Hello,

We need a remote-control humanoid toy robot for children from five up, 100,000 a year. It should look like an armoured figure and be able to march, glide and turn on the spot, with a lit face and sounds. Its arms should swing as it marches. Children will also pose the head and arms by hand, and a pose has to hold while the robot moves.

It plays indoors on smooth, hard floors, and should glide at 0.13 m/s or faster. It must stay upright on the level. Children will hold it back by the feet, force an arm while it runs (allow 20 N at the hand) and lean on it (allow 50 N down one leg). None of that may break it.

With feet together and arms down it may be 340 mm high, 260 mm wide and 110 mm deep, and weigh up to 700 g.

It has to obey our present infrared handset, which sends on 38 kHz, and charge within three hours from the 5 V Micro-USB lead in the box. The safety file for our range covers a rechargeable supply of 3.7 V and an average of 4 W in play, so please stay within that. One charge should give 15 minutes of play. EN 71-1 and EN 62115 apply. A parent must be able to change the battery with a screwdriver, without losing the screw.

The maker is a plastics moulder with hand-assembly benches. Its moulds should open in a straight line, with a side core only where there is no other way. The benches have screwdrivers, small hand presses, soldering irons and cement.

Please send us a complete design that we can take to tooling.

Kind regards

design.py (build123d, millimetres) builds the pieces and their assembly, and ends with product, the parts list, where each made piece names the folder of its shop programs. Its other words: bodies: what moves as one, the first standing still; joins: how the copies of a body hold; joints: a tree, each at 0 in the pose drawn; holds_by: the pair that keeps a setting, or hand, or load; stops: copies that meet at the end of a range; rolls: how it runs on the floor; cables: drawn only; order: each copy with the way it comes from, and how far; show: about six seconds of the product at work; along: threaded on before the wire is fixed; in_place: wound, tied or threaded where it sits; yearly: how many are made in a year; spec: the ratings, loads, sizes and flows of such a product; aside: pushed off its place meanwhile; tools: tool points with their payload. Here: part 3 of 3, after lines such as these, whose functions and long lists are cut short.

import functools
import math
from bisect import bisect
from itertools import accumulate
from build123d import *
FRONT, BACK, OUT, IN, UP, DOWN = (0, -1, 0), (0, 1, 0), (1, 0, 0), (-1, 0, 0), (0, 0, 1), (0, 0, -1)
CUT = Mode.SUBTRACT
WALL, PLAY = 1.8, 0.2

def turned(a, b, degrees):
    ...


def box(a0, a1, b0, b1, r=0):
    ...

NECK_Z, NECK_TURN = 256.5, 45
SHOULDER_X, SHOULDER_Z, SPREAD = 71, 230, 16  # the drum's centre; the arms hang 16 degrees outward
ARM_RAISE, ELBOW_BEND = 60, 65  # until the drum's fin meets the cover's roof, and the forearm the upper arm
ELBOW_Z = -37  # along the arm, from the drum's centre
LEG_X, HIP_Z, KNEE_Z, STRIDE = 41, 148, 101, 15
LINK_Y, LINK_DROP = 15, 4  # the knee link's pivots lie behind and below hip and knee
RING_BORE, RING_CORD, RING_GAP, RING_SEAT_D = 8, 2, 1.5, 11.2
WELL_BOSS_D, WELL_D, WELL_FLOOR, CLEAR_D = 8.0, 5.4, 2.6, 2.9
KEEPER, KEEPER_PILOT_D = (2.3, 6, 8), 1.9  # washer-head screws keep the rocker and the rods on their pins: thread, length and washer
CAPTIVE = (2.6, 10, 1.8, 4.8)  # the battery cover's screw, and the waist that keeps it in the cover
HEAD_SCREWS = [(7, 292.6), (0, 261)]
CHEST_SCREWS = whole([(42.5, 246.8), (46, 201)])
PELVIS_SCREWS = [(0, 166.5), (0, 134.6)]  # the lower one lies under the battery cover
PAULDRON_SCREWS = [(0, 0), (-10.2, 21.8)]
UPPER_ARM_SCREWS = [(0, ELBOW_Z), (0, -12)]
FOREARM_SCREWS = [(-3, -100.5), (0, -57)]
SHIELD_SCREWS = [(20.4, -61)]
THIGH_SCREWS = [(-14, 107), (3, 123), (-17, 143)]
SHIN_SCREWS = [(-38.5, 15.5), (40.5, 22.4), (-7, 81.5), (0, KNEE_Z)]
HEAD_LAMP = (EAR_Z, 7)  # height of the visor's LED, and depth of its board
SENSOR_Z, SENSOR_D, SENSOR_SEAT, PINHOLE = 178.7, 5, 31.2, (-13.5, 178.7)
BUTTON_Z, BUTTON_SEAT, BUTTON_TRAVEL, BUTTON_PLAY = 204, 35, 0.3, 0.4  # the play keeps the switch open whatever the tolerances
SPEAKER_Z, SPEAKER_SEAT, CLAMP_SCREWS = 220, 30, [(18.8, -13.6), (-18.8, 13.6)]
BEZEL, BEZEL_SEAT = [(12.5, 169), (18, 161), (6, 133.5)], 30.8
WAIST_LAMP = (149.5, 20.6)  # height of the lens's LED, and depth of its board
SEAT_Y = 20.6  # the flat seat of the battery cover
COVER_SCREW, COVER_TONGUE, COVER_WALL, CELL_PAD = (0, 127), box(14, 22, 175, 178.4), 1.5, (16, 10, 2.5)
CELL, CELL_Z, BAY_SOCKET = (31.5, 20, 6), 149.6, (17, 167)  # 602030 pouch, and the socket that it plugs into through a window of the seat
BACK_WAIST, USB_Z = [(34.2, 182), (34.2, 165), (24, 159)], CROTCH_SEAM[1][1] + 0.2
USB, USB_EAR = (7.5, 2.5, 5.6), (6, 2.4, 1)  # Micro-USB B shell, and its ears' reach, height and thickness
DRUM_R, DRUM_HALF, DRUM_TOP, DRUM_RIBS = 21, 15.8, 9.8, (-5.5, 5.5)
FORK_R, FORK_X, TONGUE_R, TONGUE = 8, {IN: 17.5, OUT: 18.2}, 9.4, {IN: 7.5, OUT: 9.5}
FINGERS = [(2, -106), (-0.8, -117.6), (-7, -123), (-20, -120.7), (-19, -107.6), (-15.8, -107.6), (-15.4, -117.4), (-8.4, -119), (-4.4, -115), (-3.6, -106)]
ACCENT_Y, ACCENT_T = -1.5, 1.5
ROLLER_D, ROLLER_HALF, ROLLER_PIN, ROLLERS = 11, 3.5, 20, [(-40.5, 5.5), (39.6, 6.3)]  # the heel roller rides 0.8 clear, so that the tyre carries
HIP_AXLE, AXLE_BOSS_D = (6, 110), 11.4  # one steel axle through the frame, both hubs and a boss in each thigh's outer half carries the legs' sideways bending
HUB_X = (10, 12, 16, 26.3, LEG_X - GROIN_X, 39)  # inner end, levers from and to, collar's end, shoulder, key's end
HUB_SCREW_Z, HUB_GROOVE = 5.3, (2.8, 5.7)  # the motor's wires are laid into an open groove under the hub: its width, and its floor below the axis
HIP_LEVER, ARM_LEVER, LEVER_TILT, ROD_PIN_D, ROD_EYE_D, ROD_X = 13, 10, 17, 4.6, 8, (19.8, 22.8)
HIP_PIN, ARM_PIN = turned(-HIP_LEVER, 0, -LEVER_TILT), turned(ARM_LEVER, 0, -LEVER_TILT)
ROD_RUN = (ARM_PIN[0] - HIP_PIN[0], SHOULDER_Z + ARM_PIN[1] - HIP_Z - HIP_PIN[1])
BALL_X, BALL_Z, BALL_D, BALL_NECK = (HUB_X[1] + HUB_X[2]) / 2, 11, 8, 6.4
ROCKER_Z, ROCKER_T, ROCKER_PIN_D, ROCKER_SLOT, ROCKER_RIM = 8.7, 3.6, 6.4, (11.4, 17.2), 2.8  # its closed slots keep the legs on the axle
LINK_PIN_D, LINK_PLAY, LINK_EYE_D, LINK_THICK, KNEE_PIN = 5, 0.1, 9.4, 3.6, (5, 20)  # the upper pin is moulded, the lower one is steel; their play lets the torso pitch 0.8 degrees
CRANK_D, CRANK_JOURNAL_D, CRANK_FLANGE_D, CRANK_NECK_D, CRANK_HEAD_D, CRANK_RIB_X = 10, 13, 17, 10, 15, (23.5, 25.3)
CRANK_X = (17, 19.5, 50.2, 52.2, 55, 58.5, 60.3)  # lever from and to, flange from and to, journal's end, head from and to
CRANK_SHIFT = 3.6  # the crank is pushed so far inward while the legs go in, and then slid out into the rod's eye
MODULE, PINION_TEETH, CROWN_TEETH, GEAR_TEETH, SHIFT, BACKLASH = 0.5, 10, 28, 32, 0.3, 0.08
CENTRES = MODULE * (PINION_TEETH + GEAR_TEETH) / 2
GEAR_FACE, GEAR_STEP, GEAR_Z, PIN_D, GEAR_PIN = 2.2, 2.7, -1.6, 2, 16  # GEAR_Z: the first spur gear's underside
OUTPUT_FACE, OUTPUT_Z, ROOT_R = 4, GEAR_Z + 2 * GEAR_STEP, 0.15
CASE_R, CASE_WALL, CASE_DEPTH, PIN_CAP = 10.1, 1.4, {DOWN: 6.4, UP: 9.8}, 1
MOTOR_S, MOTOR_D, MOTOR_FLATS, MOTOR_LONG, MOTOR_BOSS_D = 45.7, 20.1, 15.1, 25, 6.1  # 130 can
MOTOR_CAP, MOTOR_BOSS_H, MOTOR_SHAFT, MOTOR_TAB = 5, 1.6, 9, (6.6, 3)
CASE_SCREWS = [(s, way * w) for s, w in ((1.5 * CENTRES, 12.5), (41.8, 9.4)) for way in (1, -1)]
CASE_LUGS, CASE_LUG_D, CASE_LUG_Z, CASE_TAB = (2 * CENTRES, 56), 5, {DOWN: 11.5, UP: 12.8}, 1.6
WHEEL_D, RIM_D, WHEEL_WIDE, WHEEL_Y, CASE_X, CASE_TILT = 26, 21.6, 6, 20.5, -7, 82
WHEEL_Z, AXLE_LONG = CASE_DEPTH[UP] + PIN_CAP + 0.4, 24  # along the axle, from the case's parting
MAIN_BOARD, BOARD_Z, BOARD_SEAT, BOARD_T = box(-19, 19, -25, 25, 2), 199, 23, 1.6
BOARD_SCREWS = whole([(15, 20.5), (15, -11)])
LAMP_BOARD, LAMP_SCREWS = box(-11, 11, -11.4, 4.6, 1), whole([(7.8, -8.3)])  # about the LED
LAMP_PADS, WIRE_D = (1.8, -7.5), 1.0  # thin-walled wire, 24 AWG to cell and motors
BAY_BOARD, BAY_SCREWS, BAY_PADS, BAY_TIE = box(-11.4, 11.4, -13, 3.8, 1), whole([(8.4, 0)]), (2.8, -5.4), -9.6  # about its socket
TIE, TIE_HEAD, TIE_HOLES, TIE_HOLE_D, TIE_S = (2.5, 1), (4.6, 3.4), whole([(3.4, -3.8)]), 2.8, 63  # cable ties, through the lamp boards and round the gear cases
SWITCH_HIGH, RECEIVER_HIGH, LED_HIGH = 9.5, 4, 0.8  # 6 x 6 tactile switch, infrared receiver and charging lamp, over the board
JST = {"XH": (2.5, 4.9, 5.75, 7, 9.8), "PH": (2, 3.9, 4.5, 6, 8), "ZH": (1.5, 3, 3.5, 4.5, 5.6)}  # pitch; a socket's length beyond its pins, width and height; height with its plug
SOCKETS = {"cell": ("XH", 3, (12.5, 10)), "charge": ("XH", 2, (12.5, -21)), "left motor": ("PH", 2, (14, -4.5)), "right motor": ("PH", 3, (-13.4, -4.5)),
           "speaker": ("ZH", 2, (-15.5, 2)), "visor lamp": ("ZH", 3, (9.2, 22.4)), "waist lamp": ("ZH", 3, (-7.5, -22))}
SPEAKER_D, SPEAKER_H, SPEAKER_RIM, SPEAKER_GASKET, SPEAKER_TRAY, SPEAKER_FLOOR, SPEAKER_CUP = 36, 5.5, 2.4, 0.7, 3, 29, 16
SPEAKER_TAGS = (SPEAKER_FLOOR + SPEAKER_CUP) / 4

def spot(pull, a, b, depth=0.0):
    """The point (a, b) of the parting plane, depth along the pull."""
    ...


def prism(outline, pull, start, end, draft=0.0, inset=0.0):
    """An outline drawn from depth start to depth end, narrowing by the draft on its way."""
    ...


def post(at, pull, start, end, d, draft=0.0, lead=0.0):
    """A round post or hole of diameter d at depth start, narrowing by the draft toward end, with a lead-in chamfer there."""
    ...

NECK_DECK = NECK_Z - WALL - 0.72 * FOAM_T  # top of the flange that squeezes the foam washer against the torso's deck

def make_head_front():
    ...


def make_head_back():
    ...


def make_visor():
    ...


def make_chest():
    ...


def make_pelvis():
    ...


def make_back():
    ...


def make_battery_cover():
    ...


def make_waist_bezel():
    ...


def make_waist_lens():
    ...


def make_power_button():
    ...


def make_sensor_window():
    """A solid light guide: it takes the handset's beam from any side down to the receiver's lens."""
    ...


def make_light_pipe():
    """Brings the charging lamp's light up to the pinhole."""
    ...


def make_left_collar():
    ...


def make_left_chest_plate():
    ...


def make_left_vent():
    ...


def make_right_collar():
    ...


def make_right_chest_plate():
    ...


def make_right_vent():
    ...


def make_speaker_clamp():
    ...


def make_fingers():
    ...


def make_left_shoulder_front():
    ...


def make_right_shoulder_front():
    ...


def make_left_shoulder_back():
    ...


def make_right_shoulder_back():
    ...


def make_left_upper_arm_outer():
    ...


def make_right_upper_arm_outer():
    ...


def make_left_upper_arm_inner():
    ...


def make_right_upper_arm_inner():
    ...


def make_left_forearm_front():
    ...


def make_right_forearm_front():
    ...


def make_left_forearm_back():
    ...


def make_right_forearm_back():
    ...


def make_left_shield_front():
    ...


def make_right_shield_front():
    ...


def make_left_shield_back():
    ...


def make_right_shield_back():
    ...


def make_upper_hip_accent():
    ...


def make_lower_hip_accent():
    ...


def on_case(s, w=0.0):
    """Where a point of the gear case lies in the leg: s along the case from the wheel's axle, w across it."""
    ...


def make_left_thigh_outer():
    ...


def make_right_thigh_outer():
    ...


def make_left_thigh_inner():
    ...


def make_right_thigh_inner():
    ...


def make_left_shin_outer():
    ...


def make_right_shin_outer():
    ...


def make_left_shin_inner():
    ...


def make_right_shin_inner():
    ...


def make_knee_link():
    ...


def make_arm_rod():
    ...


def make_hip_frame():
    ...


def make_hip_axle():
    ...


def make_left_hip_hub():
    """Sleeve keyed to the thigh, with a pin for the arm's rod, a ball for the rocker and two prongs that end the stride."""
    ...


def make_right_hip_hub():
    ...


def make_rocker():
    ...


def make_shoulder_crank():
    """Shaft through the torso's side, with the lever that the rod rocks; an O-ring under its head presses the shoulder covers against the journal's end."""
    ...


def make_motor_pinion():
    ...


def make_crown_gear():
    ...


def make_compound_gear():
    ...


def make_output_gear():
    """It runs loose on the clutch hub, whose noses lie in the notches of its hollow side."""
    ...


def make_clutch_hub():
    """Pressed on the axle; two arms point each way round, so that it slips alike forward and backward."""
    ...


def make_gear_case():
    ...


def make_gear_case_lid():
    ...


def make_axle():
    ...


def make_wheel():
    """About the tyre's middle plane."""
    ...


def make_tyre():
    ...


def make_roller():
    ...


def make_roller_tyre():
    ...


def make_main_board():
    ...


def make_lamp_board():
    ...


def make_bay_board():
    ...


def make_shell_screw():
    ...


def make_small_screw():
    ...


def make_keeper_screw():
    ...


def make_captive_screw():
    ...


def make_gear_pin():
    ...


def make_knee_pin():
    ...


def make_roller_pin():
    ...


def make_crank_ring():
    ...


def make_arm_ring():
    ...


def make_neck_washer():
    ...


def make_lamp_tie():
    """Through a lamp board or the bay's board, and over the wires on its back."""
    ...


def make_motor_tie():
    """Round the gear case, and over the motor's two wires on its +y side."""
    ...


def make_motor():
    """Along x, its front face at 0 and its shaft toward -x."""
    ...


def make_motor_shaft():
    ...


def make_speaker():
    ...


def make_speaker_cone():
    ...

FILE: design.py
def make_cell():
    long, wide, thick = CELL
    with BuildPart() as cell:
        add(prism(box(-wide / 2, wide / 2, 0, thick, 1.8), OUT, -long / 2, long / 2 - 4.5))
        add(prism(box(0.75 - wide / 2, wide / 2 - 0.75, 1.2, thick - 1.2, 0.5), OUT, long / 2 - 4.5, long / 2))  # protection board under its tape
    return cell.part


def make_cell_pad():
    with BuildPart() as pad:
        Box(*CELL_PAD, align=(Align.CENTER, Align.CENTER, Align.MIN))
    return pad.part


def make_switch():
    with BuildPart() as switch:
        Box(6, 6, 3.5, align=(Align.CENTER, Align.CENTER, Align.MIN))
        add(post((0, 0), UP, 2.2, 4, 3.7), mode=CUT)
    return switch.part


def make_switch_plunger():
    with BuildPart() as plunger:
        add(post((0, 0), UP, 2.2 + BUTTON_TRAVEL, SWITCH_HIGH, 3.5, lead=0.15))
    return plunger.part


def socket_size(series, poles):
    pitch, ends, wide, high, _ = JST[series]
    return ends + pitch * (poles - 1), wide, high


def jst_socket(series, poles):
    """Top entry, with a slot for the plug's key."""
    long, wide, high = socket_size(series, poles)
    room = box(-long / 2, long / 2, -wide / 2, wide / 2)
    with BuildPart() as socket:
        Box(long, wide, high, align=(Align.CENTER, Align.CENTER, Align.MIN))
        add([prism(room, UP, 0.3 * high, high + 1, inset=wide / 7), prism(box(-0.85, 0.85, 0, wide), UP, 0.45 * high, high + 1)], mode=CUT)
    return socket.part


def jst_plug(series, poles):
    (long, wide, high), top = socket_size(series, poles), JST[series][-1]
    outline = box(-long / 2, long / 2, -wide / 2, wide / 2)
    with BuildPart() as plug:
        add([prism(outline, UP, 0.3 * high, top - 0.8, inset=wide / 7 - 0.01), prism(outline, UP, top - 0.8, top, inset=0.05), prism(box(-0.75, 0.75, 0, wide / 2 - 0.05), UP, high / 2, top - 0.8)])
    return plug.part


def make_xh2_socket():
    return jst_socket("XH", 2)


def make_xh2_plug():
    return jst_plug("XH", 2)


def make_xh3_socket():
    return jst_socket("XH", 3)


def make_xh3_plug():
    return jst_plug("XH", 3)


def make_ph2_socket():
    return jst_socket("PH", 2)


def make_ph2_plug():
    return jst_plug("PH", 2)


def make_ph3_socket():
    return jst_socket("PH", 3)


def make_ph3_plug():
    return jst_plug("PH", 3)


def make_zh2_socket():
    return jst_socket("ZH", 2)


def make_zh2_plug():
    return jst_plug("ZH", 2)


def make_zh3_socket():
    return jst_socket("ZH", 3)


def make_zh3_plug():
    return jst_plug("ZH", 3)


def make_charging_socket():
    """Micro-USB B receptacle, its mouth at z = 0."""
    (wide, thick, long), (reach, high, ear) = USB, USB_EAR
    with BuildPart() as socket:
        add([prism(box(-wide / 2, wide / 2, -thick / 2, thick / 2, 0.6), UP, 0, long), prism(box(-reach, reach, -thick / 2, thick / 2), UP, high, high + ear)])
        add(prism(box(-3.45, 3.45, -0.93, 0.93, 0.4), UP, -1, 3.5).cut(prism(box(-2.5, 2.5, 0, 0.6), UP, 0.7, 4)), mode=CUT)
    return socket.part


# ---------------------------------------------------------------- where everything sits

SIDES = {"left": 1, "right": -1}
SHOULDERS = {side: Pos(way * SHOULDER_X, 0, SHOULDER_Z) for side, way in SIDES.items()}
ARMS = {side: SHOULDERS[side] * Rot(0, -way * SPREAD, 0) for side, way in SIDES.items()}
LEGS = {side: Pos(way * LEG_X, 0, 0) for side, way in SIDES.items()}
CASE_WAY = (0, *turned(1, 0, 180 - CASE_TILT))
CASES = {side: Plane((way * (LEG_X + CASE_X), *on_case(0)), CASE_WAY, (way, 0, 0)).location for side, way in SIDES.items()}
HIP, HERE = Pos(0, 0, HIP_Z), Location()
BOARD_AT = Plane.XZ.offset(BOARD_SEAT - BOARD_T).location * Pos(0, BOARD_Z)
LAMPS_AT = [Plane.XZ.offset(depth - BOARD_T).location * Pos(0, z) for z, depth in (HEAD_LAMP, WAIST_LAMP)]
SOCKETS_AT = {name: BOARD_AT * Pos(*at) * Rot(0, 180, 0) for name, (*_, at) in SOCKETS.items()}
BAY_AT = Plane((BAY_SOCKET[0], SEAT_Y - JST["XH"][3], BAY_SOCKET[1]), OUT, BACK).location
BAY_BOARD_AT = BAY_AT * Pos(0, 0, -BOARD_T)
TYRES_AT = [place * Pos(0, 0, WHEEL_Z + WHEEL_WIDE / 2) for place in CASES.values()]
SWITCH_AT = BOARD_AT * Pos(0, BUTTON_Z - BOARD_Z, BOARD_T)
SPEAKER_AT, CELL_AT = (Plane((0, y, z), OUT, BACK).location for y, z in ((SPEAKER_SEAT, SPEAKER_Z), (SEAT_Y, CELL_Z)))
CLAMP_DEPTH = SPEAKER_SEAT - SPEAKER_GASKET - 0.5 - WALL
RINGS_AT = [place for side, way in SIDES.items() for place in (SHOULDERS[side] * Pos(0, DRUM_HALF + RING_GAP / 2) * Rot(90, 0, 0), ARMS[side] * Pos(-way * (TONGUE[IN] + RING_GAP / 2), 0, ELBOW_Z) * Rot(0, 90, 0))]
ROLLERS_AT = [Pos(way * LEG_X, y, z) * Rot(0, 90, 0) for way in SIDES.values() for y, z in ROLLERS]


def seats(places, pull, depth=WELL_FLOOR, frame=HERE, way=1):
    """Screws whose heads lie at that depth; way is -1 on the right side."""
    return [frame * Plane(((p := spot(pull, *at, depth)).X * way, p.Y, p.Z), z_dir=(pull[0] * way, *pull[1:])).location for at in places]


SHELL_SCREWS = {"head": seats(HEAD_SCREWS, BACK), "torso": seats(CHEST_SCREWS + PELVIS_SCREWS, BACK)}
SMALL_SCREWS = {"board": seats(BOARD_SCREWS, DOWN, 0, BOARD_AT), "visor lamp": seats(LAMP_SCREWS, DOWN, 0, LAMPS_AT[0]), "waist lamp": seats(LAMP_SCREWS, DOWN, 0, LAMPS_AT[1]),
                "speaker": seats([(x, SPEAKER_Z + z) for x, z in CLAMP_SCREWS], FRONT, -CLAMP_DEPTH), "bay": seats(BAY_SCREWS, DOWN, 0, BAY_BOARD_AT)}
KEEPER_SCREWS = {"rocker": seats([(0, 0)], UP, ROCKER_Z + ROCKER_T + PLAY, HIP)}
for side, way in SIDES.items():
    for part, places, pull, frames in (("shoulder", PAULDRON_SCREWS, BACK, SHOULDERS), ("upper arm", UPPER_ARM_SCREWS, IN, ARMS), ("forearm", FOREARM_SCREWS, BACK, ARMS),
                                       ("shield", SHIELD_SCREWS, BACK, ARMS), ("thigh", THIGH_SCREWS, IN, LEGS), ("shin", SHIN_SCREWS, IN, LEGS)):
        SHELL_SCREWS[f"{side} {part}"] = seats(places, pull, WELL_FLOOR, frames[side], way)
    SMALL_SCREWS[f"{side} hub"] = seats([(0, HIP_Z + HUB_SCREW_Z)], OUT, HUB_X[5] + WALL, way=way)
    KEEPER_SCREWS[f"{side} rod"] = seats([HIP_PIN], OUT, ROD_X[1] + PLAY, HIP, way)
    SMALL_SCREWS[f"{side} case"] = seats(CASE_SCREWS, UP, CASE_TAB, CASES[side])


if __name__ == "__main__":
    shell_screw, small_screw, keeper_screw, lamp_board, fingers = make_shell_screw(), make_small_screw(), make_keeper_screw(), make_lamp_board(), make_fingers()
    xh3_socket, xh3_plug, zh3_socket, zh3_plug, clutch, roller_tyre = make_xh3_socket(), make_xh3_plug(), make_zh3_socket(), make_zh3_plug(), make_clutch_hub(), make_roller_tyre()
    crank, rod, link, upper_accent, lower_accent = make_shoulder_crank(), make_arm_rod(), make_knee_link(), make_upper_hip_accent(), make_lower_hip_accent()
    case, lid, motor, shaft, motor_pinion, crown = make_gear_case(), make_gear_case_lid(), make_motor(), make_motor_shaft(), make_motor_pinion(), make_crown_gear()
    compound, output, axle, wheel, tyre, roller = make_compound_gear(), make_output_gear(), make_axle(), make_wheel(), make_tyre(), make_roller()
    gear_pin, roller_pin, knee_pin, ring, crank_ring, lamp_tie, motor_tie = make_gear_pin(), make_roller_pin(), make_knee_pin(), make_arm_ring(), make_crank_ring(), make_lamp_tie(), make_motor_tie()
    accents = [LEGS["left"], LEGS["right"] * Pos(0, 2 * ACCENT_Y) * Rot(0, 0, 180)]
    assembly = Compound(children=[
        HERE * make_chest(),  # Chest-1
        HERE * make_back(),  # Back-1
        HERE * make_pelvis(),  # Pelvis-1
        HERE * make_left_collar(),  # Left collar-1
        HERE * make_right_collar(),  # Right collar-1
        HERE * make_left_vent(),  # Left vent-1
        HERE * make_right_vent(),  # Right vent-1
        HERE * make_left_chest_plate(),  # Left chest plate-1
        HERE * make_right_chest_plate(),  # Right chest plate-1
        HERE * make_power_button(),  # Power button-1

        Plane(spot(FRONT, 0, SENSOR_Z, SENSOR_SEAT), z_dir=FRONT).location * make_sensor_window(),  # Sensor window-1
        Plane(spot(FRONT, *PINHOLE, SENSOR_SEAT - 1), z_dir=FRONT).location * make_light_pipe(),  # Light pipe-1
        Pos(0, -BEZEL_SEAT) * make_waist_bezel(),  # Waist bezel-1
        Pos(0, -BEZEL_SEAT) * make_waist_lens(),  # Waist lens-1
        Pos(0, SEAT_Y) * make_battery_cover(),  # Battery cover-1
        HERE * make_head_front(),  # Head front-1
        HERE * make_head_back(),  # Head back-1
        HERE * make_visor(),  # Visor-1
        Pos(0, 0, NECK_DECK - 0.1) * make_neck_washer(),  # Neck washer-1
        BOARD_AT * make_main_board(),  # Main board-1
        *[place * lamp_board for place in LAMPS_AT],  # Lamp board
        BAY_BOARD_AT * make_bay_board(),  # Bay board-1
        *[place * lamp_tie for place in (*LAMPS_AT, BAY_BOARD_AT * Pos(0, BAY_TIE - TIE_HOLES[0][1]))],  # Lamp cable tie
        SWITCH_AT * make_switch(),  # Switch-1
        SWITCH_AT * make_switch_plunger(),  # Switch plunger-1
        *[place * xh3_socket for place in (SOCKETS_AT["cell"], BAY_AT)],  # XH3 socket
        SOCKETS_AT["charge"] * make_xh2_socket(),  # XH2 socket-1
        SOCKETS_AT["left motor"] * make_ph2_socket(),  # PH2 socket-1
        SOCKETS_AT["right motor"] * make_ph3_socket(),  # PH3 socket-1
        SOCKETS_AT["speaker"] * make_zh2_socket(),  # ZH2 socket-1
        *[SOCKETS_AT[lamp] * zh3_socket for lamp in ("visor lamp", "waist lamp")],  # ZH3 socket
        *[place * xh3_plug for place in (SOCKETS_AT["cell"], BAY_AT)],  # XH3 plug
        SOCKETS_AT["charge"] * make_xh2_plug(),  # XH2 plug-1
        SOCKETS_AT["left motor"] * make_ph2_plug(),  # PH2 plug-1
        SOCKETS_AT["right motor"] * make_ph3_plug(),  # PH3 plug-1
        SOCKETS_AT["speaker"] * make_zh2_plug(),  # ZH2 plug-1
        *[SOCKETS_AT[lamp] * zh3_plug for lamp in ("visor lamp", "waist lamp")],  # ZH3 plug
        Pos(0, 0, USB_Z) * make_charging_socket(),  # Charging socket-1
        SPEAKER_AT * make_speaker(),  # Speaker-1
        SPEAKER_AT * make_speaker_cone(),  # Speaker cone-1
        Plane.XZ.offset(-CLAMP_DEPTH - WALL).location * Pos(0, SPEAKER_Z) * make_speaker_clamp(),  # Speaker clamp-1
        CELL_AT * make_cell(),  # Cell-1
        CELL_AT * Pos(0, 0, CELL[2]) * make_cell_pad(),  # Cell pad-1
        HIP * make_hip_frame(),  # Hip frame-1
        HIP * Pos(-HIP_AXLE[1] / 2, 0) * Rot(0, 90, 0) * make_hip_axle(),  # Hip axle-1
        HIP * make_left_hip_hub(),  # Left hip hub-1
        HIP * make_right_hip_hub(),  # Right hip hub-1
        HIP * Pos(0, 0, ROCKER_Z) * make_rocker(),  # Rocker-1
        *[HIP * Plane((way * sum(ROD_X) / 2, *HIP_PIN), (0, *ROD_RUN), OUT).location * rod for way in SIDES.values()],  # Arm rod
        *[Pos(0, 0, SHOULDER_Z) * Rot(-LEVER_TILT, 0, 0) * Rot(0, 90 - 90 * way, 0) * crank for way in SIDES.values()],  # Shoulder crank
        SHOULDERS["left"] * make_left_shoulder_front(),  # Left shoulder front-1
        SHOULDERS["left"] * make_left_shoulder_back(),  # Left shoulder back-1
        ARMS["left"] * make_left_upper_arm_outer(),  # Left upper arm outer-1
        ARMS["left"] * make_left_upper_arm_inner(),  # Left upper arm inner-1
        ARMS["left"] * make_left_forearm_front(),  # Left forearm front-1
        ARMS["left"] * make_left_forearm_back(),  # Left forearm back-1
        ARMS["left"] * make_left_shield_front(),  # Left shield front-1
        ARMS["left"] * make_left_shield_back(),  # Left shield back-1
        SHOULDERS["right"] * make_right_shoulder_front(),  # Right shoulder front-1
        SHOULDERS["right"] * make_right_shoulder_back(),  # Right shoulder back-1
        ARMS["right"] * make_right_upper_arm_outer(),  # Right upper arm outer-1
        ARMS["right"] * make_right_upper_arm_inner(),  # Right upper arm inner-1
        ARMS["right"] * make_right_forearm_front(),  # Right forearm front-1
        ARMS["right"] * make_right_forearm_back(),  # Right forearm back-1
        ARMS["right"] * make_right_shield_front(),  # Right shield front-1
        ARMS["right"] * make_right_shield_back(),  # Right shield back-1
        *[ARMS[side] * Rot(0, 0, 90 - 90 * way) * fingers for side, way in SIDES.items()],  # Fingers
        *[place * ring for place in RINGS_AT],  # Arm ring
        *[Pos(way * (CRANK_X[5] - RING_GAP / 2), 0, SHOULDER_Z) * Rot(0, 90, 0) * crank_ring for way in SIDES.values()],  # Crank ring
        LEGS["left"] * make_left_thigh_outer(),  # Left thigh outer-1
        LEGS["left"] * make_left_thigh_inner(),  # Left thigh inner-1
        LEGS["left"] * make_left_shin_outer(),  # Left shin outer-1
        LEGS["left"] * make_left_shin_inner(),  # Left shin inner-1
        LEGS["right"] * make_right_thigh_outer(),  # Right thigh outer-1
        LEGS["right"] * make_right_thigh_inner(),  # Right thigh inner-1
        LEGS["right"] * make_right_shin_outer(),  # Right shin outer-1
        LEGS["right"] * make_right_shin_inner(),  # Right shin inner-1
        *[place * upper_accent for place in accents],  # Upper hip accent
        *[place * lower_accent for place in accents],  # Lower hip accent
        *[place * Plane((0, LINK_Y, KNEE_Z - LINK_DROP), UP, OUT).location * link for place in LEGS.values()],  # Knee link
        *[place * Pos(-KNEE_PIN[1] / 2, LINK_Y, KNEE_Z - LINK_DROP) * Rot(0, 90, 0) * knee_pin for place in LEGS.values()],  # Knee pin
        *[place * case for place in CASES.values()],  # Gear case
        *[place * lid for place in CASES.values()],  # Gear case lid
        *[place * Pos(MOTOR_S, 0) * motor for place in CASES.values()],  # Motor
        *[place * Pos(MOTOR_S, 0) * shaft for place in CASES.values()],  # Motor shaft
        *[CASES[side] * Pos(TIE_S, 0) * Rot(90 - 90 * way, 0, 0) * motor_tie for side, way in SIDES.items()],  # Motor cable tie
        *[place * Pos(MOTOR_S - MOTOR_SHAFT, 0) * Rot(0, 90, 0) * motor_pinion for place in CASES.values()],  # Motor pinion
        *[place * Pos(3 * CENTRES, 0) * crown for place in CASES.values()],  # Crown gear
        *[place * Pos((2 - k) * CENTRES, 0, GEAR_Z + k * GEAR_STEP) * compound for place in CASES.values() for k in range(2)],  # Compound gear
        *[place * Pos(0, 0, OUTPUT_Z) * output for place in CASES.values()],  # Output gear
        *[place * Pos(0, 0, OUTPUT_Z) * clutch for place in CASES.values()],  # Clutch hub
        *[place * Pos(k * CENTRES, 0, -CASE_DEPTH[DOWN]) * gear_pin for place in CASES.values() for k in (1, 2, 3)],  # Gear pin
        *[place * Pos(0, 0, -CASE_DEPTH[DOWN]) * axle for place in CASES.values()],  # Axle
        *[place * wheel for place in TYRES_AT],  # Wheel
        *[place * tyre for place in TYRES_AT],  # Tyre
        *[place * roller for place in ROLLERS_AT],  # Roller
        *[place * roller_tyre for place in ROLLERS_AT],  # Roller tyre
        *[place * Pos(0, 0, -ROLLER_PIN / 2) * roller_pin for place in ROLLERS_AT],  # Roller pin
        *[place * shell_screw for places in SHELL_SCREWS.values() for place in places],  # Shell screw
        *[place * small_screw for places in SMALL_SCREWS.values() for place in places],  # Small screw
        *[place * keeper_screw for places in KEEPER_SCREWS.values() for place in places],  # Keeper screw
        seats([COVER_SCREW], BACK, SEAT_Y + COVER_WALL)[0] * make_captive_screw(),  # Captive screw-1
    ])


# ---------------------------------------------------------------- the product

WHITE, BLACK, GREY, NATURAL = "#f4f4f2 plastic", "#141416 plastic", "#6e6e6e plastic", "#ece8dc plastic"
COLOURS = {1: "red plastic", 0: "white plastic", -1: "black plastic"}


def made(material, finish, *names):
    return {name: {"folder": name.lower().replace(" ", "_"), "material": material, "finish": finish} for name in names}


def both(*names):
    return [f"{side} {name}" for name in names for side in ("Left", "Right")]


def screws(which):
    """The copies of one set of screws."""
    name, sets = next(kind for kind in (("Shell screw", SHELL_SCREWS), ("Small screw", SMALL_SCREWS), ("Keeper screw", KEEPER_SCREWS)) if which in kind[1])
    return [f"{name}-{k}" for k, owner in enumerate((key for key, places in sets.items() for _ in places), 1) if owner == which]


def point(frame, *at):
    return [round(v, 3) for v in (frame * Pos(*at)).position]


def heading(frame, way):
    return [round(v, 5) for v in (frame * Pos(*way)).position - frame.position]


def hinge(name, on, moves, at, axis, **more):
    return {"name": name, "type": "hinge", "on": on, "moves": moves, "at": list(at), "axis": list(axis), **more}


def put(copies, way=None, travel=30):
    return {"put": [copies] if isinstance(copies, str) else copies, **({"from": list(way), "travel": travel} if way else {})}


def lead(finish, *stations):
    """One stranded wire through stations of (body, point), which leaves each toward the next."""
    at = [Vector(*p) for _, p in stations]
    ways = [(at[min(k + 1, len(at) - 1)] - at[k]).normalized() + (at[k] - at[k - 1]).normalized() if 0 < k < len(at) - 1 else at[max(k, 1)] - at[max(k, 1) - 1] for k in range(len(at))]
    return {"d": WIRE_D, "finish": finish, "through": [[body, [round(v, 2) for v in p], [round(v, 3) for v in way.normalized()]] for (body, _), p, way in zip(stations, at, ways)]}


def harness(socket, route, poles=(1, -1)):
    """The wires from a plug; route gives the stations of each: red (+1) and black (-1) at the ends, white (0) between."""
    series, count, _ = SOCKETS[socket]
    reach, top = JST[series][0] * (count - 1) / 2, JST[series][-1]
    return [lead(COLOURS[pole], *(("torso", point(SOCKETS_AT[socket], -reach * pole, 0, top + out)) for out in (0, 2)), *route(pole)) for pole in poles]


def under_tie(body, board, pole):
    """A lamp wire's way down the back of its board, under the tie, to its pad."""
    return [(body, point(board, pole * LAMP_PADS[0], y, -WIRE_D / 2)) for y in (2, TIE_HOLES[0][1], LAMP_PADS[1])]


def limbs(side):
    """Bodies, joints and assembly of one arm and one leg."""
    way, n, name = SIDES[side], list(SIDES).index(side) + 1, side.capitalize()
    arm, case, outward, inward = ARMS[side], CASES[side], (way, 0, 0), (-way, 0, 0)
    arm_out, arm_in = heading(arm, outward), heading(arm, inward)
    own = {part: f"{name} {part}-1" for part in ("shoulder front", "shoulder back", "upper arm outer", "upper arm inner", "forearm front", "forearm back", "shield front", "shield back", "thigh outer", "thigh inner", "shin outer", "shin inner", "hip hub")}
    gears, pins = [f"Compound gear-{2 * n - k}" for k in (1, 0)], [f"Gear pin-{3 * n - k}" for k in (2, 1, 0)]
    rollers, roller_tyres, roller_pins = ([f"{part}-{2 * n - k}" for k in (1, 0)] for part in ("Roller", "Roller tyre", "Roller pin"))
    spread_ring, elbow_ring, crank_ring = f"Arm ring-{2 * n - 1}", f"Arm ring-{2 * n}", f"Crank ring-{n}"
    tied, tab, groove = MOTOR_D / 2 + CASE_WALL + 0.1 + WIRE_D / 2, MOTOR_S + MOTOR_LONG + MOTOR_TAB[1], HIP_Z - HUB_GROOVE[1] - WIRE_D / 2 - 0.1
    accents = [f"Upper hip accent-{n}", f"Lower hip accent-{n}"]
    crank, shoulder, upper_arm, forearm, rod, thigh, shin, link, wheel, second, first, crown, rotor = (f"{side} {body}" for body in ("crank", "shoulder", "upper arm", "forearm", "rod", "thigh", "shin", "link", "wheel", "second gear", "first gear", "crown", "rotor"))
    ends = [f"{side} toe roller", f"{side} heel roller"]
    train = [(wheel, f"Output gear-{n}"), (second, gears[1]), (first, gears[0]), (crown, f"Crown gear-{n}")]
    return {
        "bodies": {
            crank: [f"Shoulder crank-{n}", crank_ring], rod: [f"Arm rod-{n}"], link: [f"Knee link-{n}"],
            shoulder: [own["shoulder front"], own["shoulder back"], spread_ring, *screws(shoulder)],
            upper_arm: [own["upper arm outer"], own["upper arm inner"], elbow_ring, *screws(upper_arm)],
            forearm: [own["forearm front"], own["forearm back"], own["shield front"], own["shield back"], f"Fingers-{n}", *screws(forearm), *screws(f"{side} shield")],
            thigh: [own["thigh outer"], own["thigh inner"], own["hip hub"], *accents, *screws(thigh), *screws(f"{side} hub"), *screws(rod)],
            shin: [own["shin outer"], own["shin inner"], f"Gear case-{n}", f"Gear case lid-{n}", f"Motor-{n}", f"Motor cable tie-{n}", f"Knee pin-{n}", *pins, *roller_pins, *screws(shin), *screws(f"{side} case")],
            wheel: [f"Axle-{n}", f"Clutch hub-{n}", f"Output gear-{n}", f"Wheel-{n}", f"Tyre-{n}"], **{body: [copy] for body, copy in train[1:]},
            **{body: copies for body, *copies in zip(ends, rollers, roller_tyres)},
            rotor: [f"Motor shaft-{n}", f"Motor pinion-{n}"]},
        "joins": [*([pad, own["thigh outer"], "glue"] for pad in accents), [f"Motor pinion-{n}", f"Motor shaft-{n}", "press"],
                  *([*mates, "press"] for mates in zip(roller_tyres, rollers)), [f"Clutch hub-{n}", f"Axle-{n}", "press"], [f"Wheel-{n}", f"Axle-{n}", "press"], [f"Tyre-{n}", f"Wheel-{n}", "press"], [f"Motor cable tie-{n}", f"Gear case-{n}", "tie"]],
        "joints": [
            # The foot drives move the hips, by rolling one foot ahead of the other, and their gears' friction holds them
            hinge(f"{side} hip", "torso", thigh, (way * LEG_X, 0, HIP_Z), OUT, range=[-STRIDE, STRIDE], holds_by="load"),
            hinge(f"{side} knee", thigh, shin, (way * LEG_X, 0, KNEE_Z), OUT),
            hinge(link, "torso", link, (way * LEG_X, LINK_Y, HIP_Z - LINK_DROP), OUT),
            hinge(rod, thigh, rod, point(HIP, way * sum(ROD_X) / 2, *HIP_PIN), OUT),
            hinge(f"{side} arm swing", "torso", crank, (way * CRANK_X[3], 0, SHOULDER_Z), OUT),
            hinge(shoulder, crank, shoulder, (way * CRANK_X[4], 0, SHOULDER_Z), IN, holds_by=[crank_ring, own["shoulder back"]]),
            hinge(f"{side} spread", shoulder, upper_arm, point(arm, 0, 0, 0), (0, -way, 0), range=[0, ARM_RAISE], holds_by=[spread_ring, own["upper arm outer"]]),
            hinge(f"{side} elbow", upper_arm, forearm, point(arm, 0, 0, ELBOW_Z), heading(arm, IN), range=[0, ELBOW_BEND], holds_by=[elbow_ring, own["forearm front"]]),
            *(hinge(body, shin, body, point(case, k * CENTRES, 0, WHEEL_Z if k == 0 else 0), OUT) for k, (body, _) in enumerate(train)),
            hinge(rotor, shin, rotor, point(case, MOTOR_S, 0, 0), CASE_WAY),
            *(hinge(body, shin, body, (way * LEG_X, *at), OUT) for body, at in zip(ends, ROLLERS))],
        "stops": [*({"joint": f"{side} hip", "at": angle, "between": [own["hip hub"], "Hip frame-1"]} for angle in (-STRIDE, STRIDE)),
                  {"joint": f"{side} spread", "at": 0, "between": [own["upper arm inner"], own["shoulder front"]]}, {"joint": f"{side} spread", "at": ARM_RAISE, "between": [own["upper arm outer"], own["shoulder front"]]},
                  {"joint": f"{side} elbow", "at": 0, "between": [own["forearm back"], own["upper arm outer"]]}, {"joint": f"{side} elbow", "at": ELBOW_BEND, "between": [own["forearm front"], own["upper arm outer"]]}],
        "loops": [{"between": [link, shin], "at": [way * LEG_X, LINK_Y, KNEE_Z - LINK_DROP], "axis": list(OUT)},
                  {"between": [rod, crank], "at": [way * sum(ROD_X) / 2, ARM_PIN[0], SHOULDER_Z + ARM_PIN[1]], "axis": list(OUT)},
                  {"between": ["rocker", thigh], "type": "slot", "at": [way * BALL_X, 0, HIP_Z + BALL_Z], "axis": [way * BALL_X, 0, BALL_Z], "along": [way * BALL_Z, 0, -BALL_X]}],
        "couples": [*({"follows": fast, "drive": slow, "ratio": -GEAR_TEETH / PINION_TEETH, "between": [pinion_on, wheel_on]} for (slow, wheel_on), (fast, pinion_on) in zip(train, train[1:])),
                    {"follows": rotor, "drive": crown, "ratio": way * CROWN_TEETH / PINION_TEETH, "between": [f"Motor pinion-{n}", f"Crown gear-{n}"]}],
        # 0.7 mN m rated and 1.7 at half the board's limit of 1.9 A, through 92 to 1 at 62 %; of these 0.1 N m the clutch passes 0.07
        "drives": [{"joint": wheel, "by": [f"Motor-{n}", f"Motor shaft-{n}"], "rated": 0.04, "peak": 0.07, "speed": 690}],
        # The lead is soldered and tied to the drive beforehand; its plug passes through the thigh's socket, and its wires are laid in the hub's groove, with a loop at hip and knee
        "cables": harness(f"{side} motor", lambda pole: [
            *(("torso", (way * x + pole * dx, y + pole * dy, z)) for x, y, z, dx, dy in ((10, -7, 184, 0.6, 0), (7, -11.5, 166, 0.6, 0), (7, -11.5, 145, 0.6, 0), (10, -8.5, 135.5, 0.4, 0.4), (16.5, -4.5, 134, 0, 0.6), (19.5, -1, 137.5, 0, 0.6))),
            *((thigh, (way * x, y + pole * 0.6, z)) for x, y, z in ((23.5, 0, groove), (28, 0, groove), (34, 0, groove), (40.6, 0, groove), (44, -2, 136), (43, -5.5, 123), (LEG_X, -7, KNEE_Z + 2))),
            *((shin, (way * (x + pole * 0.6), y, z)) for x, y, z in ((38, -12, 91), (35, -13, 79), (34, -8, 66))),
            *((shin, point(case, s, way * w, pole * 0.6)) for s, w in ((TIE_S - 7, tied + 1.5), (TIE_S - 2, tied), (TIE_S + 2, tied), (tab - 1.5, tied), (tab + 4, 3.5 + pole * 5))),
            (shin, point(case, tab, pole * way * MOTOR_TAB[0], 0))]),
        "order": [
            {"group": f"{side} motor", "steps": [put([f"Motor-{n}", f"Motor shaft-{n}"]), put(f"Motor pinion-{n}", heading(case, IN), 10)]},
            {"group": f"{side} axle", "steps": [put(f"Axle-{n}"), put(f"Clutch hub-{n}", inward, 20)]},
            *({"group": body, "steps": [put(rim), {"put": [soft], "in_place": "opened"}]} for body, rim, soft in ((wheel, f"Wheel-{n}", f"Tyre-{n}"), *zip(ends, rollers, roller_tyres))),  # stretched over the ridge
            # Before the lid goes on, 0.3 g of silicone grease with PTFE (NLGI 2) goes on the clutch's notches, the teeth, the pins and the axle's journals; tyres and O-rings stay dry
            {"group": f"{side} drive", "steps": [put(f"Gear case-{n}"), *(put(copies, outward) for copies in (pins, f"Crown gear-{n}", *gears, f"@{side} axle", f"Output gear-{n}", f"@{side} motor", f"Gear case lid-{n}", screws(f"{side} case"), f"@{wheel}")),
                                                 {"put": [f"Motor cable tie-{n}"], "in_place": "tied"}]},
            {"group": f"{side} hub", "steps": [put(own["hip hub"]), put(f"Arm rod-{n}", outward), put(screws(rod), outward)]},
            {"group": thigh, "steps": [put(own["thigh outer"]), put(accents, outward)]},
            {"group": f"{side} leg", "steps": [put(own["shin inner"]), *(put(copies, outward, 50) for copies in (f"@{side} drive", [*roller_pins, f"Knee pin-{n}"], *(f"@{body}" for body in ends), own["thigh inner"])),
                                               put(f"@{side} hub", inward), *(put(copies, outward, 50) for copies in (screws(f"{side} hub"), f"Knee link-{n}", f"@{thigh}", own["shin outer"])),
                                               put(screws(thigh), inward, 45), put(screws(shin), inward, 45)]},
            {"group": f"{side} fork", "steps": [put(own["upper arm inner"]), put(elbow_ring, arm_out, 12)]},
            {"group": f"{side} cover", "steps": [put(own["shoulder back"]), put(spread_ring, FRONT, 20)]},
            {"group": f"{side} arm", "steps": [put(own["forearm front"]), *(put(copies, BACK) for copies in (f"Fingers-{n}", own["forearm back"], screws(forearm))), put(own["upper arm outer"], arm_out),
                                               put(f"@{side} fork", arm_in), put(screws(upper_arm), arm_in), put(own["shield front"], FRONT), put(own["shield back"], BACK), put(screws(f"{side} shield"), BACK, 40),
                                               put(own["shoulder front"], FRONT)]}],
        # The arm's two covers close round the crank's head on the finished torso; the ring is stretched over that head
        "arm": [{"put": [crank_ring], "in_place": "opened"}, put(f"@{side} arm", FRONT, 70), put(f"@{side} cover", BACK, 50), put(screws(shoulder), BACK)]}


LEFT, RIGHT = limbs("left"), limbs("right")
TRIMS, CRANKS = [f"{name}-1" for name in both("collar", "vent", "chest plate")], ["Shoulder crank-1", "Shoulder crank-2"]
SOCKET_COPIES, PLUGS = ([*(f"{series}{poles} {part}-1" for series in JST for poles in (2, 3)), f"ZH3 {part}-2", f"XH3 {part}-2"] for part in ("socket", "plug"))  # the last of each is in the battery bay
MOTOR = {"bought": "small brushed DC motor 130, 3.7 V, 13000 rpm, with knurled 2 mm shaft and 100 nF suppressor", "material": "steel", "finish": "zinc steel"}
SPEAKER = {"bought": "small loudspeaker 36 x 5.5, 8 ohm, 0.5 W"}
SWITCH = {"bought": "tactile switch 6 x 6 x 9.5, 12 V 50 mA", "material": "PA6", "finish": "black plastic"}

product = {
    "name": "Remote-controlled toy robot",
    "yearly": 100000,
    "pieces": {
        **made("ABS", WHITE, "Chest", "Back", "Battery cover", "Head front", "Head back", "Knee link", "Speaker clamp",
               *both("shoulder front", "shoulder back", "forearm front", "forearm back", "thigh outer", "thigh inner", "shin outer", "shin inner")),
        **made("ABS", BLACK, "Pelvis", "Power button", "Fingers", "Upper hip accent", "Lower hip accent", *both("collar", "vent", "upper arm outer", "upper arm inner")),
        **made("ABS", GREY, "Waist bezel", *both("chest plate", "shield front", "shield back")),
        **made("PC", "#089ca8 plastic", "Visor"), **made("PC", "#1464e0 plastic", "Waist lens"), **made("PC", "#100408 plastic", "Sensor window"), **made("PC", "clear", "Light pipe"),
        **made("acetal (POM)", BLACK, *both("hip hub")), **made("PA6-GF30", BLACK, "Hip frame"),
        **made("acetal (POM)", NATURAL, "Rocker", "Arm rod", "Shoulder crank", "Motor pinion", "Crown gear", "Compound gear", "Output gear", "Clutch hub", "Gear case", "Gear case lid", "Wheel", "Roller"),
        **made("TPE", "#d8d8d4 plastic", "Tyre", "Roller tyre"), **made("cold-heading steel C10C", "nickel", "Axle"), **made("steel C45", "nickel", "Hip axle"),
        **made("FR4", "green plastic", "Main board", "Lamp board", "Bay board"),
        "Keeper screw": {"bought": "washer-head tapping screw 2.3 x 6, washer 8, cross recess", "material": "steel", "finish": "nickel", "grams": 0.45,
                         "threads": [{"male": True, "d": KEEPER[0], "pitch": -0.9, "from": [0, 0, 0], "to": [0, 0, -KEEPER[1]]}]},
        "Captive screw": {"bought": "captive pan-head tapping screw 2.6 x 10, waisted shank, cross recess", "material": "steel", "finish": "nickel", "grams": 0.5,
                          "threads": [{"male": True, "d": CAPTIVE[0], "pitch": -1, "from": [0, 0, -CAPTIVE[3]], "to": [0, 0, -CAPTIVE[1]]}]},
        "Shell screw": {"bought": "TAPPING 2.6x8"}, "Small screw": {"bought": "TAPPING 2.2x6.5"},
        # The gear pins are ordered with their length held to 0.1 either way
        "Gear pin": {"bought": f"ISO2338 2x{GEAR_PIN}"}, "Roller pin": {"bought": f"ISO2338 2x{ROLLER_PIN}"}, "Knee pin": {"bought": f"ISO2338 {KNEE_PIN[0]}x{KNEE_PIN[1]}"},
        "Crank ring": {"bought": f"ORING {CRANK_NECK_D}x{RING_CORD}", "material": "rubber NBR"}, "Arm ring": {"bought": f"ORING {RING_BORE}x{RING_CORD}", "material": "rubber NBR"},
        "Neck washer": {"bought": "polyurethane foam washer 19.5 x 25 x 2", "material": "foam", "finish": "black rubber", "grams": 0.04},
        **{f"{use} cable tie": {"bought": "nylon cable tie 2.5 x 100, cut to length", "material": "PA6", "finish": NATURAL, "grams": grams} for use, grams in (("Lamp", 0.1), ("Motor", 0.25))},
        "Motor": {**MOTOR, "grams": 16.6}, "Motor shaft": {**MOTOR, "grams": 0.3},
        "Speaker": {**SPEAKER, "material": "steel", "finish": "zinc steel", "grams": 8.7}, "Speaker cone": {**SPEAKER, "material": "PET", "finish": "black plastic", "grams": 0.3},
        "Switch": {**SWITCH, "grams": 0.25}, "Switch plunger": {**SWITCH, "grams": 0.07},
        "Cell": {"bought": "lithium polymer cell 602030, 3.7 V, 300 mAh, 15 C, with protection board, 10k thermistor and three-wire lead", "material": "aluminium", "finish": "aluminium", "grams": 7.7},
        "Cell pad": {"bought": "self-adhesive EVA foam pad 16 x 10 x 2.5", "material": "foam", "finish": "black rubber", "grams": 0.05},
        **{f"{series}{poles} {part}": {"bought": f"JST {series} {name}, {amps} A", "material": "PA6", "finish": NATURAL, "grams": round(0.04 * amps * poles, 2)}
           for series, amps, code in (("XH", 3, ("XH-A", "XHP")), ("PH", 2, ("PH-K-S", "PHR")), ("ZH", 1, ("ZR", "ZHR"))) for poles in (2, 3)
           for part, name in (("socket", f"socket B{poles}B-{code[0]}"), ("plug", f"plug {code[1]}-{poles} with crimped contacts"))},
        "Charging socket": {"bought": "Micro-USB B panel socket, 5 V 1 A", "material": "steel", "finish": "nickel", "grams": 0.4}},
    "bodies": {"torso": ["Chest-1"], "head": ["Head front-1", "Head back-1", "Visor-1", "Neck washer-1", "Lamp board-1", "Lamp cable tie-1", *screws("head"), *screws("visor lamp")],
               "button": ["Power button-1", "Switch plunger-1"], "rocker": ["Rocker-1"], **LEFT["bodies"], **RIGHT["bodies"]},
    "joins": [*([trim, "Chest-1", "glue"] for trim in (*TRIMS, "Sensor window-1", "Light pipe-1", "Pelvis-1")), ["Waist bezel-1", "Pelvis-1", "glue"], ["Hip axle-1", "Hip frame-1", "press"], ["Visor-1", "Head front-1", "glue"], ["Cell pad-1", "Cell-1", "glue"],
              *([part, "Main board-1", "solder"] for part in ("Switch-1", *SOCKET_COPIES[:-1])), [SOCKET_COPIES[-1], "Bay board-1", "solder"],
              *([f"Lamp cable tie-{k}", board, "tie"] for k, board in enumerate(("Lamp board-1", "Lamp board-2", "Bay board-1"), 1)),
              *([*mates, "press"] for mates in zip(PLUGS, SOCKET_COPIES)), *LEFT["joins"], *RIGHT["joins"]],
    "joints": [hinge("neck", "torso", "head", (0, 0, NECK_Z), UP, range=[-NECK_TURN, NECK_TURN], holds_by=["Neck washer-1", "Back-1"]),
               {"name": "button", "type": "slide", "on": "torso", "moves": "button", "at": [0, -BUTTON_SEAT, BUTTON_Z], "axis": list(BACK), "range": [-BUTTON_PLAY, BUTTON_TRAVEL], "holds_by": ["Switch-1", "Switch plunger-1"]},
               hinge("rocker", "torso", "rocker", (0, 0, HIP_Z + BALL_Z), UP), *LEFT["joints"], *RIGHT["joints"]],
    "stops": [*({"joint": "neck", "at": angle, "between": ["Head front-1", "Chest-1"]} for angle in (-NECK_TURN, NECK_TURN)),
              {"joint": "button", "at": -BUTTON_PLAY, "between": ["Power button-1", "Chest-1"]}, {"joint": "button", "at": BUTTON_TRAVEL, "between": ["Switch plunger-1", "Switch-1"]}, *LEFT["stops"], *RIGHT["stops"]],
    **{key: LEFT[key] + RIGHT[key] for key in ("loops", "couples", "drives")},
    "tools": [{"on": f"Fingers-{n}", "at": point(ARMS[side], way * FINGERS[2][0], 0, FINGERS[2][1]), "payload_kg": 0} for n, (side, way) in enumerate(SIDES.items(), 1)],  # fixed hands, which carry nothing
    "rolls": {"along": list(FRONT), "wheels": [["left wheel", "Tyre-1"], ["right wheel", "Tyre-2"], ["left toe roller", "Roller tyre-1"], ["right toe roller", "Roller tyre-3"]]},

    # Rails: VBAT, 3.7 V from the cell, 2.3 A at most against its protection's and its plugs' 3 A (cell lead to the bay board, bay lead to the main board, each with the thermistor's wire);
    # VUSB, 5 V 150 mA from the Micro-USB socket to the BQ21040 charger (charge lead).
    # Motors: two MOSFET bridges on VBAT, 0.4 A each when running and 0.7 A when a clutch slips; a limiter in their common return holds both to 1.9 A on starting, reversing or stalling,
    # and a 0.5 A resettable fuse in each lead cuts a lasting stall (motor leads, along the hip hubs and through the knees).
    # Speaker: one MOSFET and 6.8 ohm in series, 0.28 A and 0.31 W at most (speaker lead). Visor and waist lamps: one MOSFET each, 19 mA (lamp leads).
    # Charger: it stops outside 0 to 45 C at the cell and lights the lamp behind the pinhole while it charges; the controller senses VUSB, and locks the motors while the cable is in.
    # The infrared receiver and the chest button are on the main board; the button sends the controller to sleep, which opens the motors' return and cuts the receiver.
    "cables": [
        *harness("visor lamp", lambda pole: [("torso", (6.5 + pole * 1.5, -9, 233)), ("torso", (pole * 5.6, -1, 247)), *(("head", (pole * x, y, z)) for x, y, z in ((5.6, 0, 262), (5.4, 3, 275), (3.4, -1, 282))), *under_tie("head", LAMPS_AT[0], pole)]),
        *harness("waist lamp", lambda pole: [("torso", (-7.5 + pole, -11.5, 173)), ("torso", (-7 + pole * 0.6, -15, 166)), ("torso", (-2 + pole * 1.2, -17, 158)), *under_tie("torso", LAMPS_AT[1], pole)]),
        # The two leads to the back shell have a loop, so that it can be lifted off to reach their plugs
        *harness("speaker", lambda pole: [*(("torso", (x + pole, y, z)) for x, y, z in ((-15, -4, 198), (-14, 4, 184), (-7, 11, 183), (-2, 15, 201))), *(("torso", point(SPEAKER_AT, pole * 1.6, -SPEAKER_TAGS, -SPEAKER_TRAY - 1.1 - out)) for out in (5, 0))]),
        *harness("cell", lambda pole: [*(("torso", (x + pole * 1.25, y, z)) for x, y, z in ((11, -2, 216), (9, 6, 229), (9, 14, 218), (14, 11, 195))),
                                       *(("torso", point(BAY_BOARD_AT, pole * x, y, -WIRE_D / 2)) for x, y in ((1.5, BAY_TIE - 5), (1.5, BAY_TIE), BAY_PADS))], COLOURS),
        *(lead(finish, ("torso", point(BAY_AT, pole * JST["XH"][0], 0, JST["XH"][-1])), *(("torso", (x + pole * dx, y, z - pole * dz)) for x, y, z, dx, dz in ((17.5, 25.6, 164, 2, 0), (21, 25, 157, 1.2, 0), (20, 23.8, 152.4, 0.7, 1), (CELL[0] / 2, 23.6, 152, 0, 1.2))))
          for pole, finish in COLOURS.items()),
        *harness("charge", lambda pole: [("torso", (x + pole * 0.6, y, z)) for x, y, z in ((10.5, -9, 172), (9.5, -14, 162), (9.5, -14, 140), (6.5, -6, 131), (2, 0, 129.2), (0, 0, USB_Z + USB[2]))]),
        *LEFT["cables"], *RIGHT["cables"]],
    "order": [
        *LEFT["order"], *RIGHT["order"],
        *({"group": lamp, "steps": [put(f"Lamp board-{k}"), {"put": [f"Lamp cable tie-{k}"], "in_place": "tied"}]} for k, lamp in enumerate(("visor lamp", "waist lamp"), 1)),
        {"group": "head", "steps": [put("Head front-1"), *(put(copies, BACK) for copies in ("Visor-1", "@visor lamp", screws("visor lamp"), "Head back-1", screws("head"))), {"put": ["Neck washer-1"], "in_place": "opened"}]},  # the washer is stretched over the flange
        {"group": "board", "steps": [put("Main board-1"), put(["Switch-1", "Switch plunger-1"], FRONT, 10), put(SOCKET_COPIES[:-1], BACK, 10)]},
        {"group": "bay", "steps": [put("Bay board-1"), put(SOCKET_COPIES[-1], BACK, 10), {"put": ["Lamp cable tie-3"], "in_place": "tied"}]},
        {"group": "bezel", "steps": [put("Waist bezel-1"), put("Waist lens-1", BACK)]},
        {"group": "pelvis", "steps": [put("Pelvis-1"), put("@bezel", FRONT), *(put(copies, BACK, 40) for copies in ("@waist lamp", screws("waist lamp"), "Charging socket-1"))]},
        {"group": "speaker", "steps": [put(["Speaker-1", "Speaker cone-1"])]},
        {"group": "back", "steps": [put("Back-1"), *(put(copies, FRONT, 45) for copies in ("@speaker", "Speaker clamp-1", screws("speaker"), "@bay", screws("bay")))]},
        {"group": "legs", "steps": [put("Hip frame-1"), put("Hip axle-1", OUT, 70), put("@left leg", OUT, 60), put("@right leg", IN, 60), put("Rocker-1", UP), put(screws("rocker"), UP)]},
        put("Chest-1"), put(TRIMS, FRONT), put(["Power button-1", "Sensor window-1", "Light pipe-1"], BACK, 60), put("@board", BACK, 60), put(screws("board"), BACK, 45), put("@pelvis", FRONT, 60),
        put(CRANKS, BACK, 60), {**put("@legs", BACK, 120), "aside": {crank: [-way * CRANK_SHIFT, 0, 0] for crank, way in zip(CRANKS, SIDES.values())}},
        put("@head", BACK, 60), put(PLUGS[:-1], BACK, 12), put("@back", BACK, 60), put(screws("torso"), BACK, 55),
        *LEFT["arm"], *RIGHT["arm"], put("Cell-1", BACK), put("Cell pad-1", BACK), put(PLUGS[-1], BACK),
        {"put": ["Battery cover-1"], "path": [[0, 0, -2], [0, 30, 0]]}, put("Captive screw-1", BACK)],  # the screw taps its way through the cover, and then turns freely in it
    "show": [{"move": {"button": BUTTON_TRAVEL}, "seconds": 0.2}, {"move": {"button": 0}, "light": True, "seconds": 0.2},
             *({"move": {"left hip": STRIDE * (-1) ** k, "roll": 45 * (k + 1)}, "seconds": 0.6} for k in range(4)), {"move": {"left hip": 0, "roll": 205}, "seconds": 0.4},
             {"move": {"neck": 35, "left shoulder": 80, "right elbow": ELBOW_BEND, "left spread": 15, "right spread": ARM_RAISE}, "seconds": 1},
             {"move": {"neck": -35, "left shoulder": 0, "right shoulder": 80, "left elbow": ELBOW_BEND, "right elbow": 0, "left spread": ARM_RAISE, "right spread": 0}, "seconds": 1},
             {"move": {"neck": 0, "right shoulder": 0, "left elbow": 0, "left spread": 0}, "seconds": 1}],
    "spec": {"size": [228, None, 300], "grams": 600, "volts": 3.7, "watts": 4, "run_hours": 0.25},
}
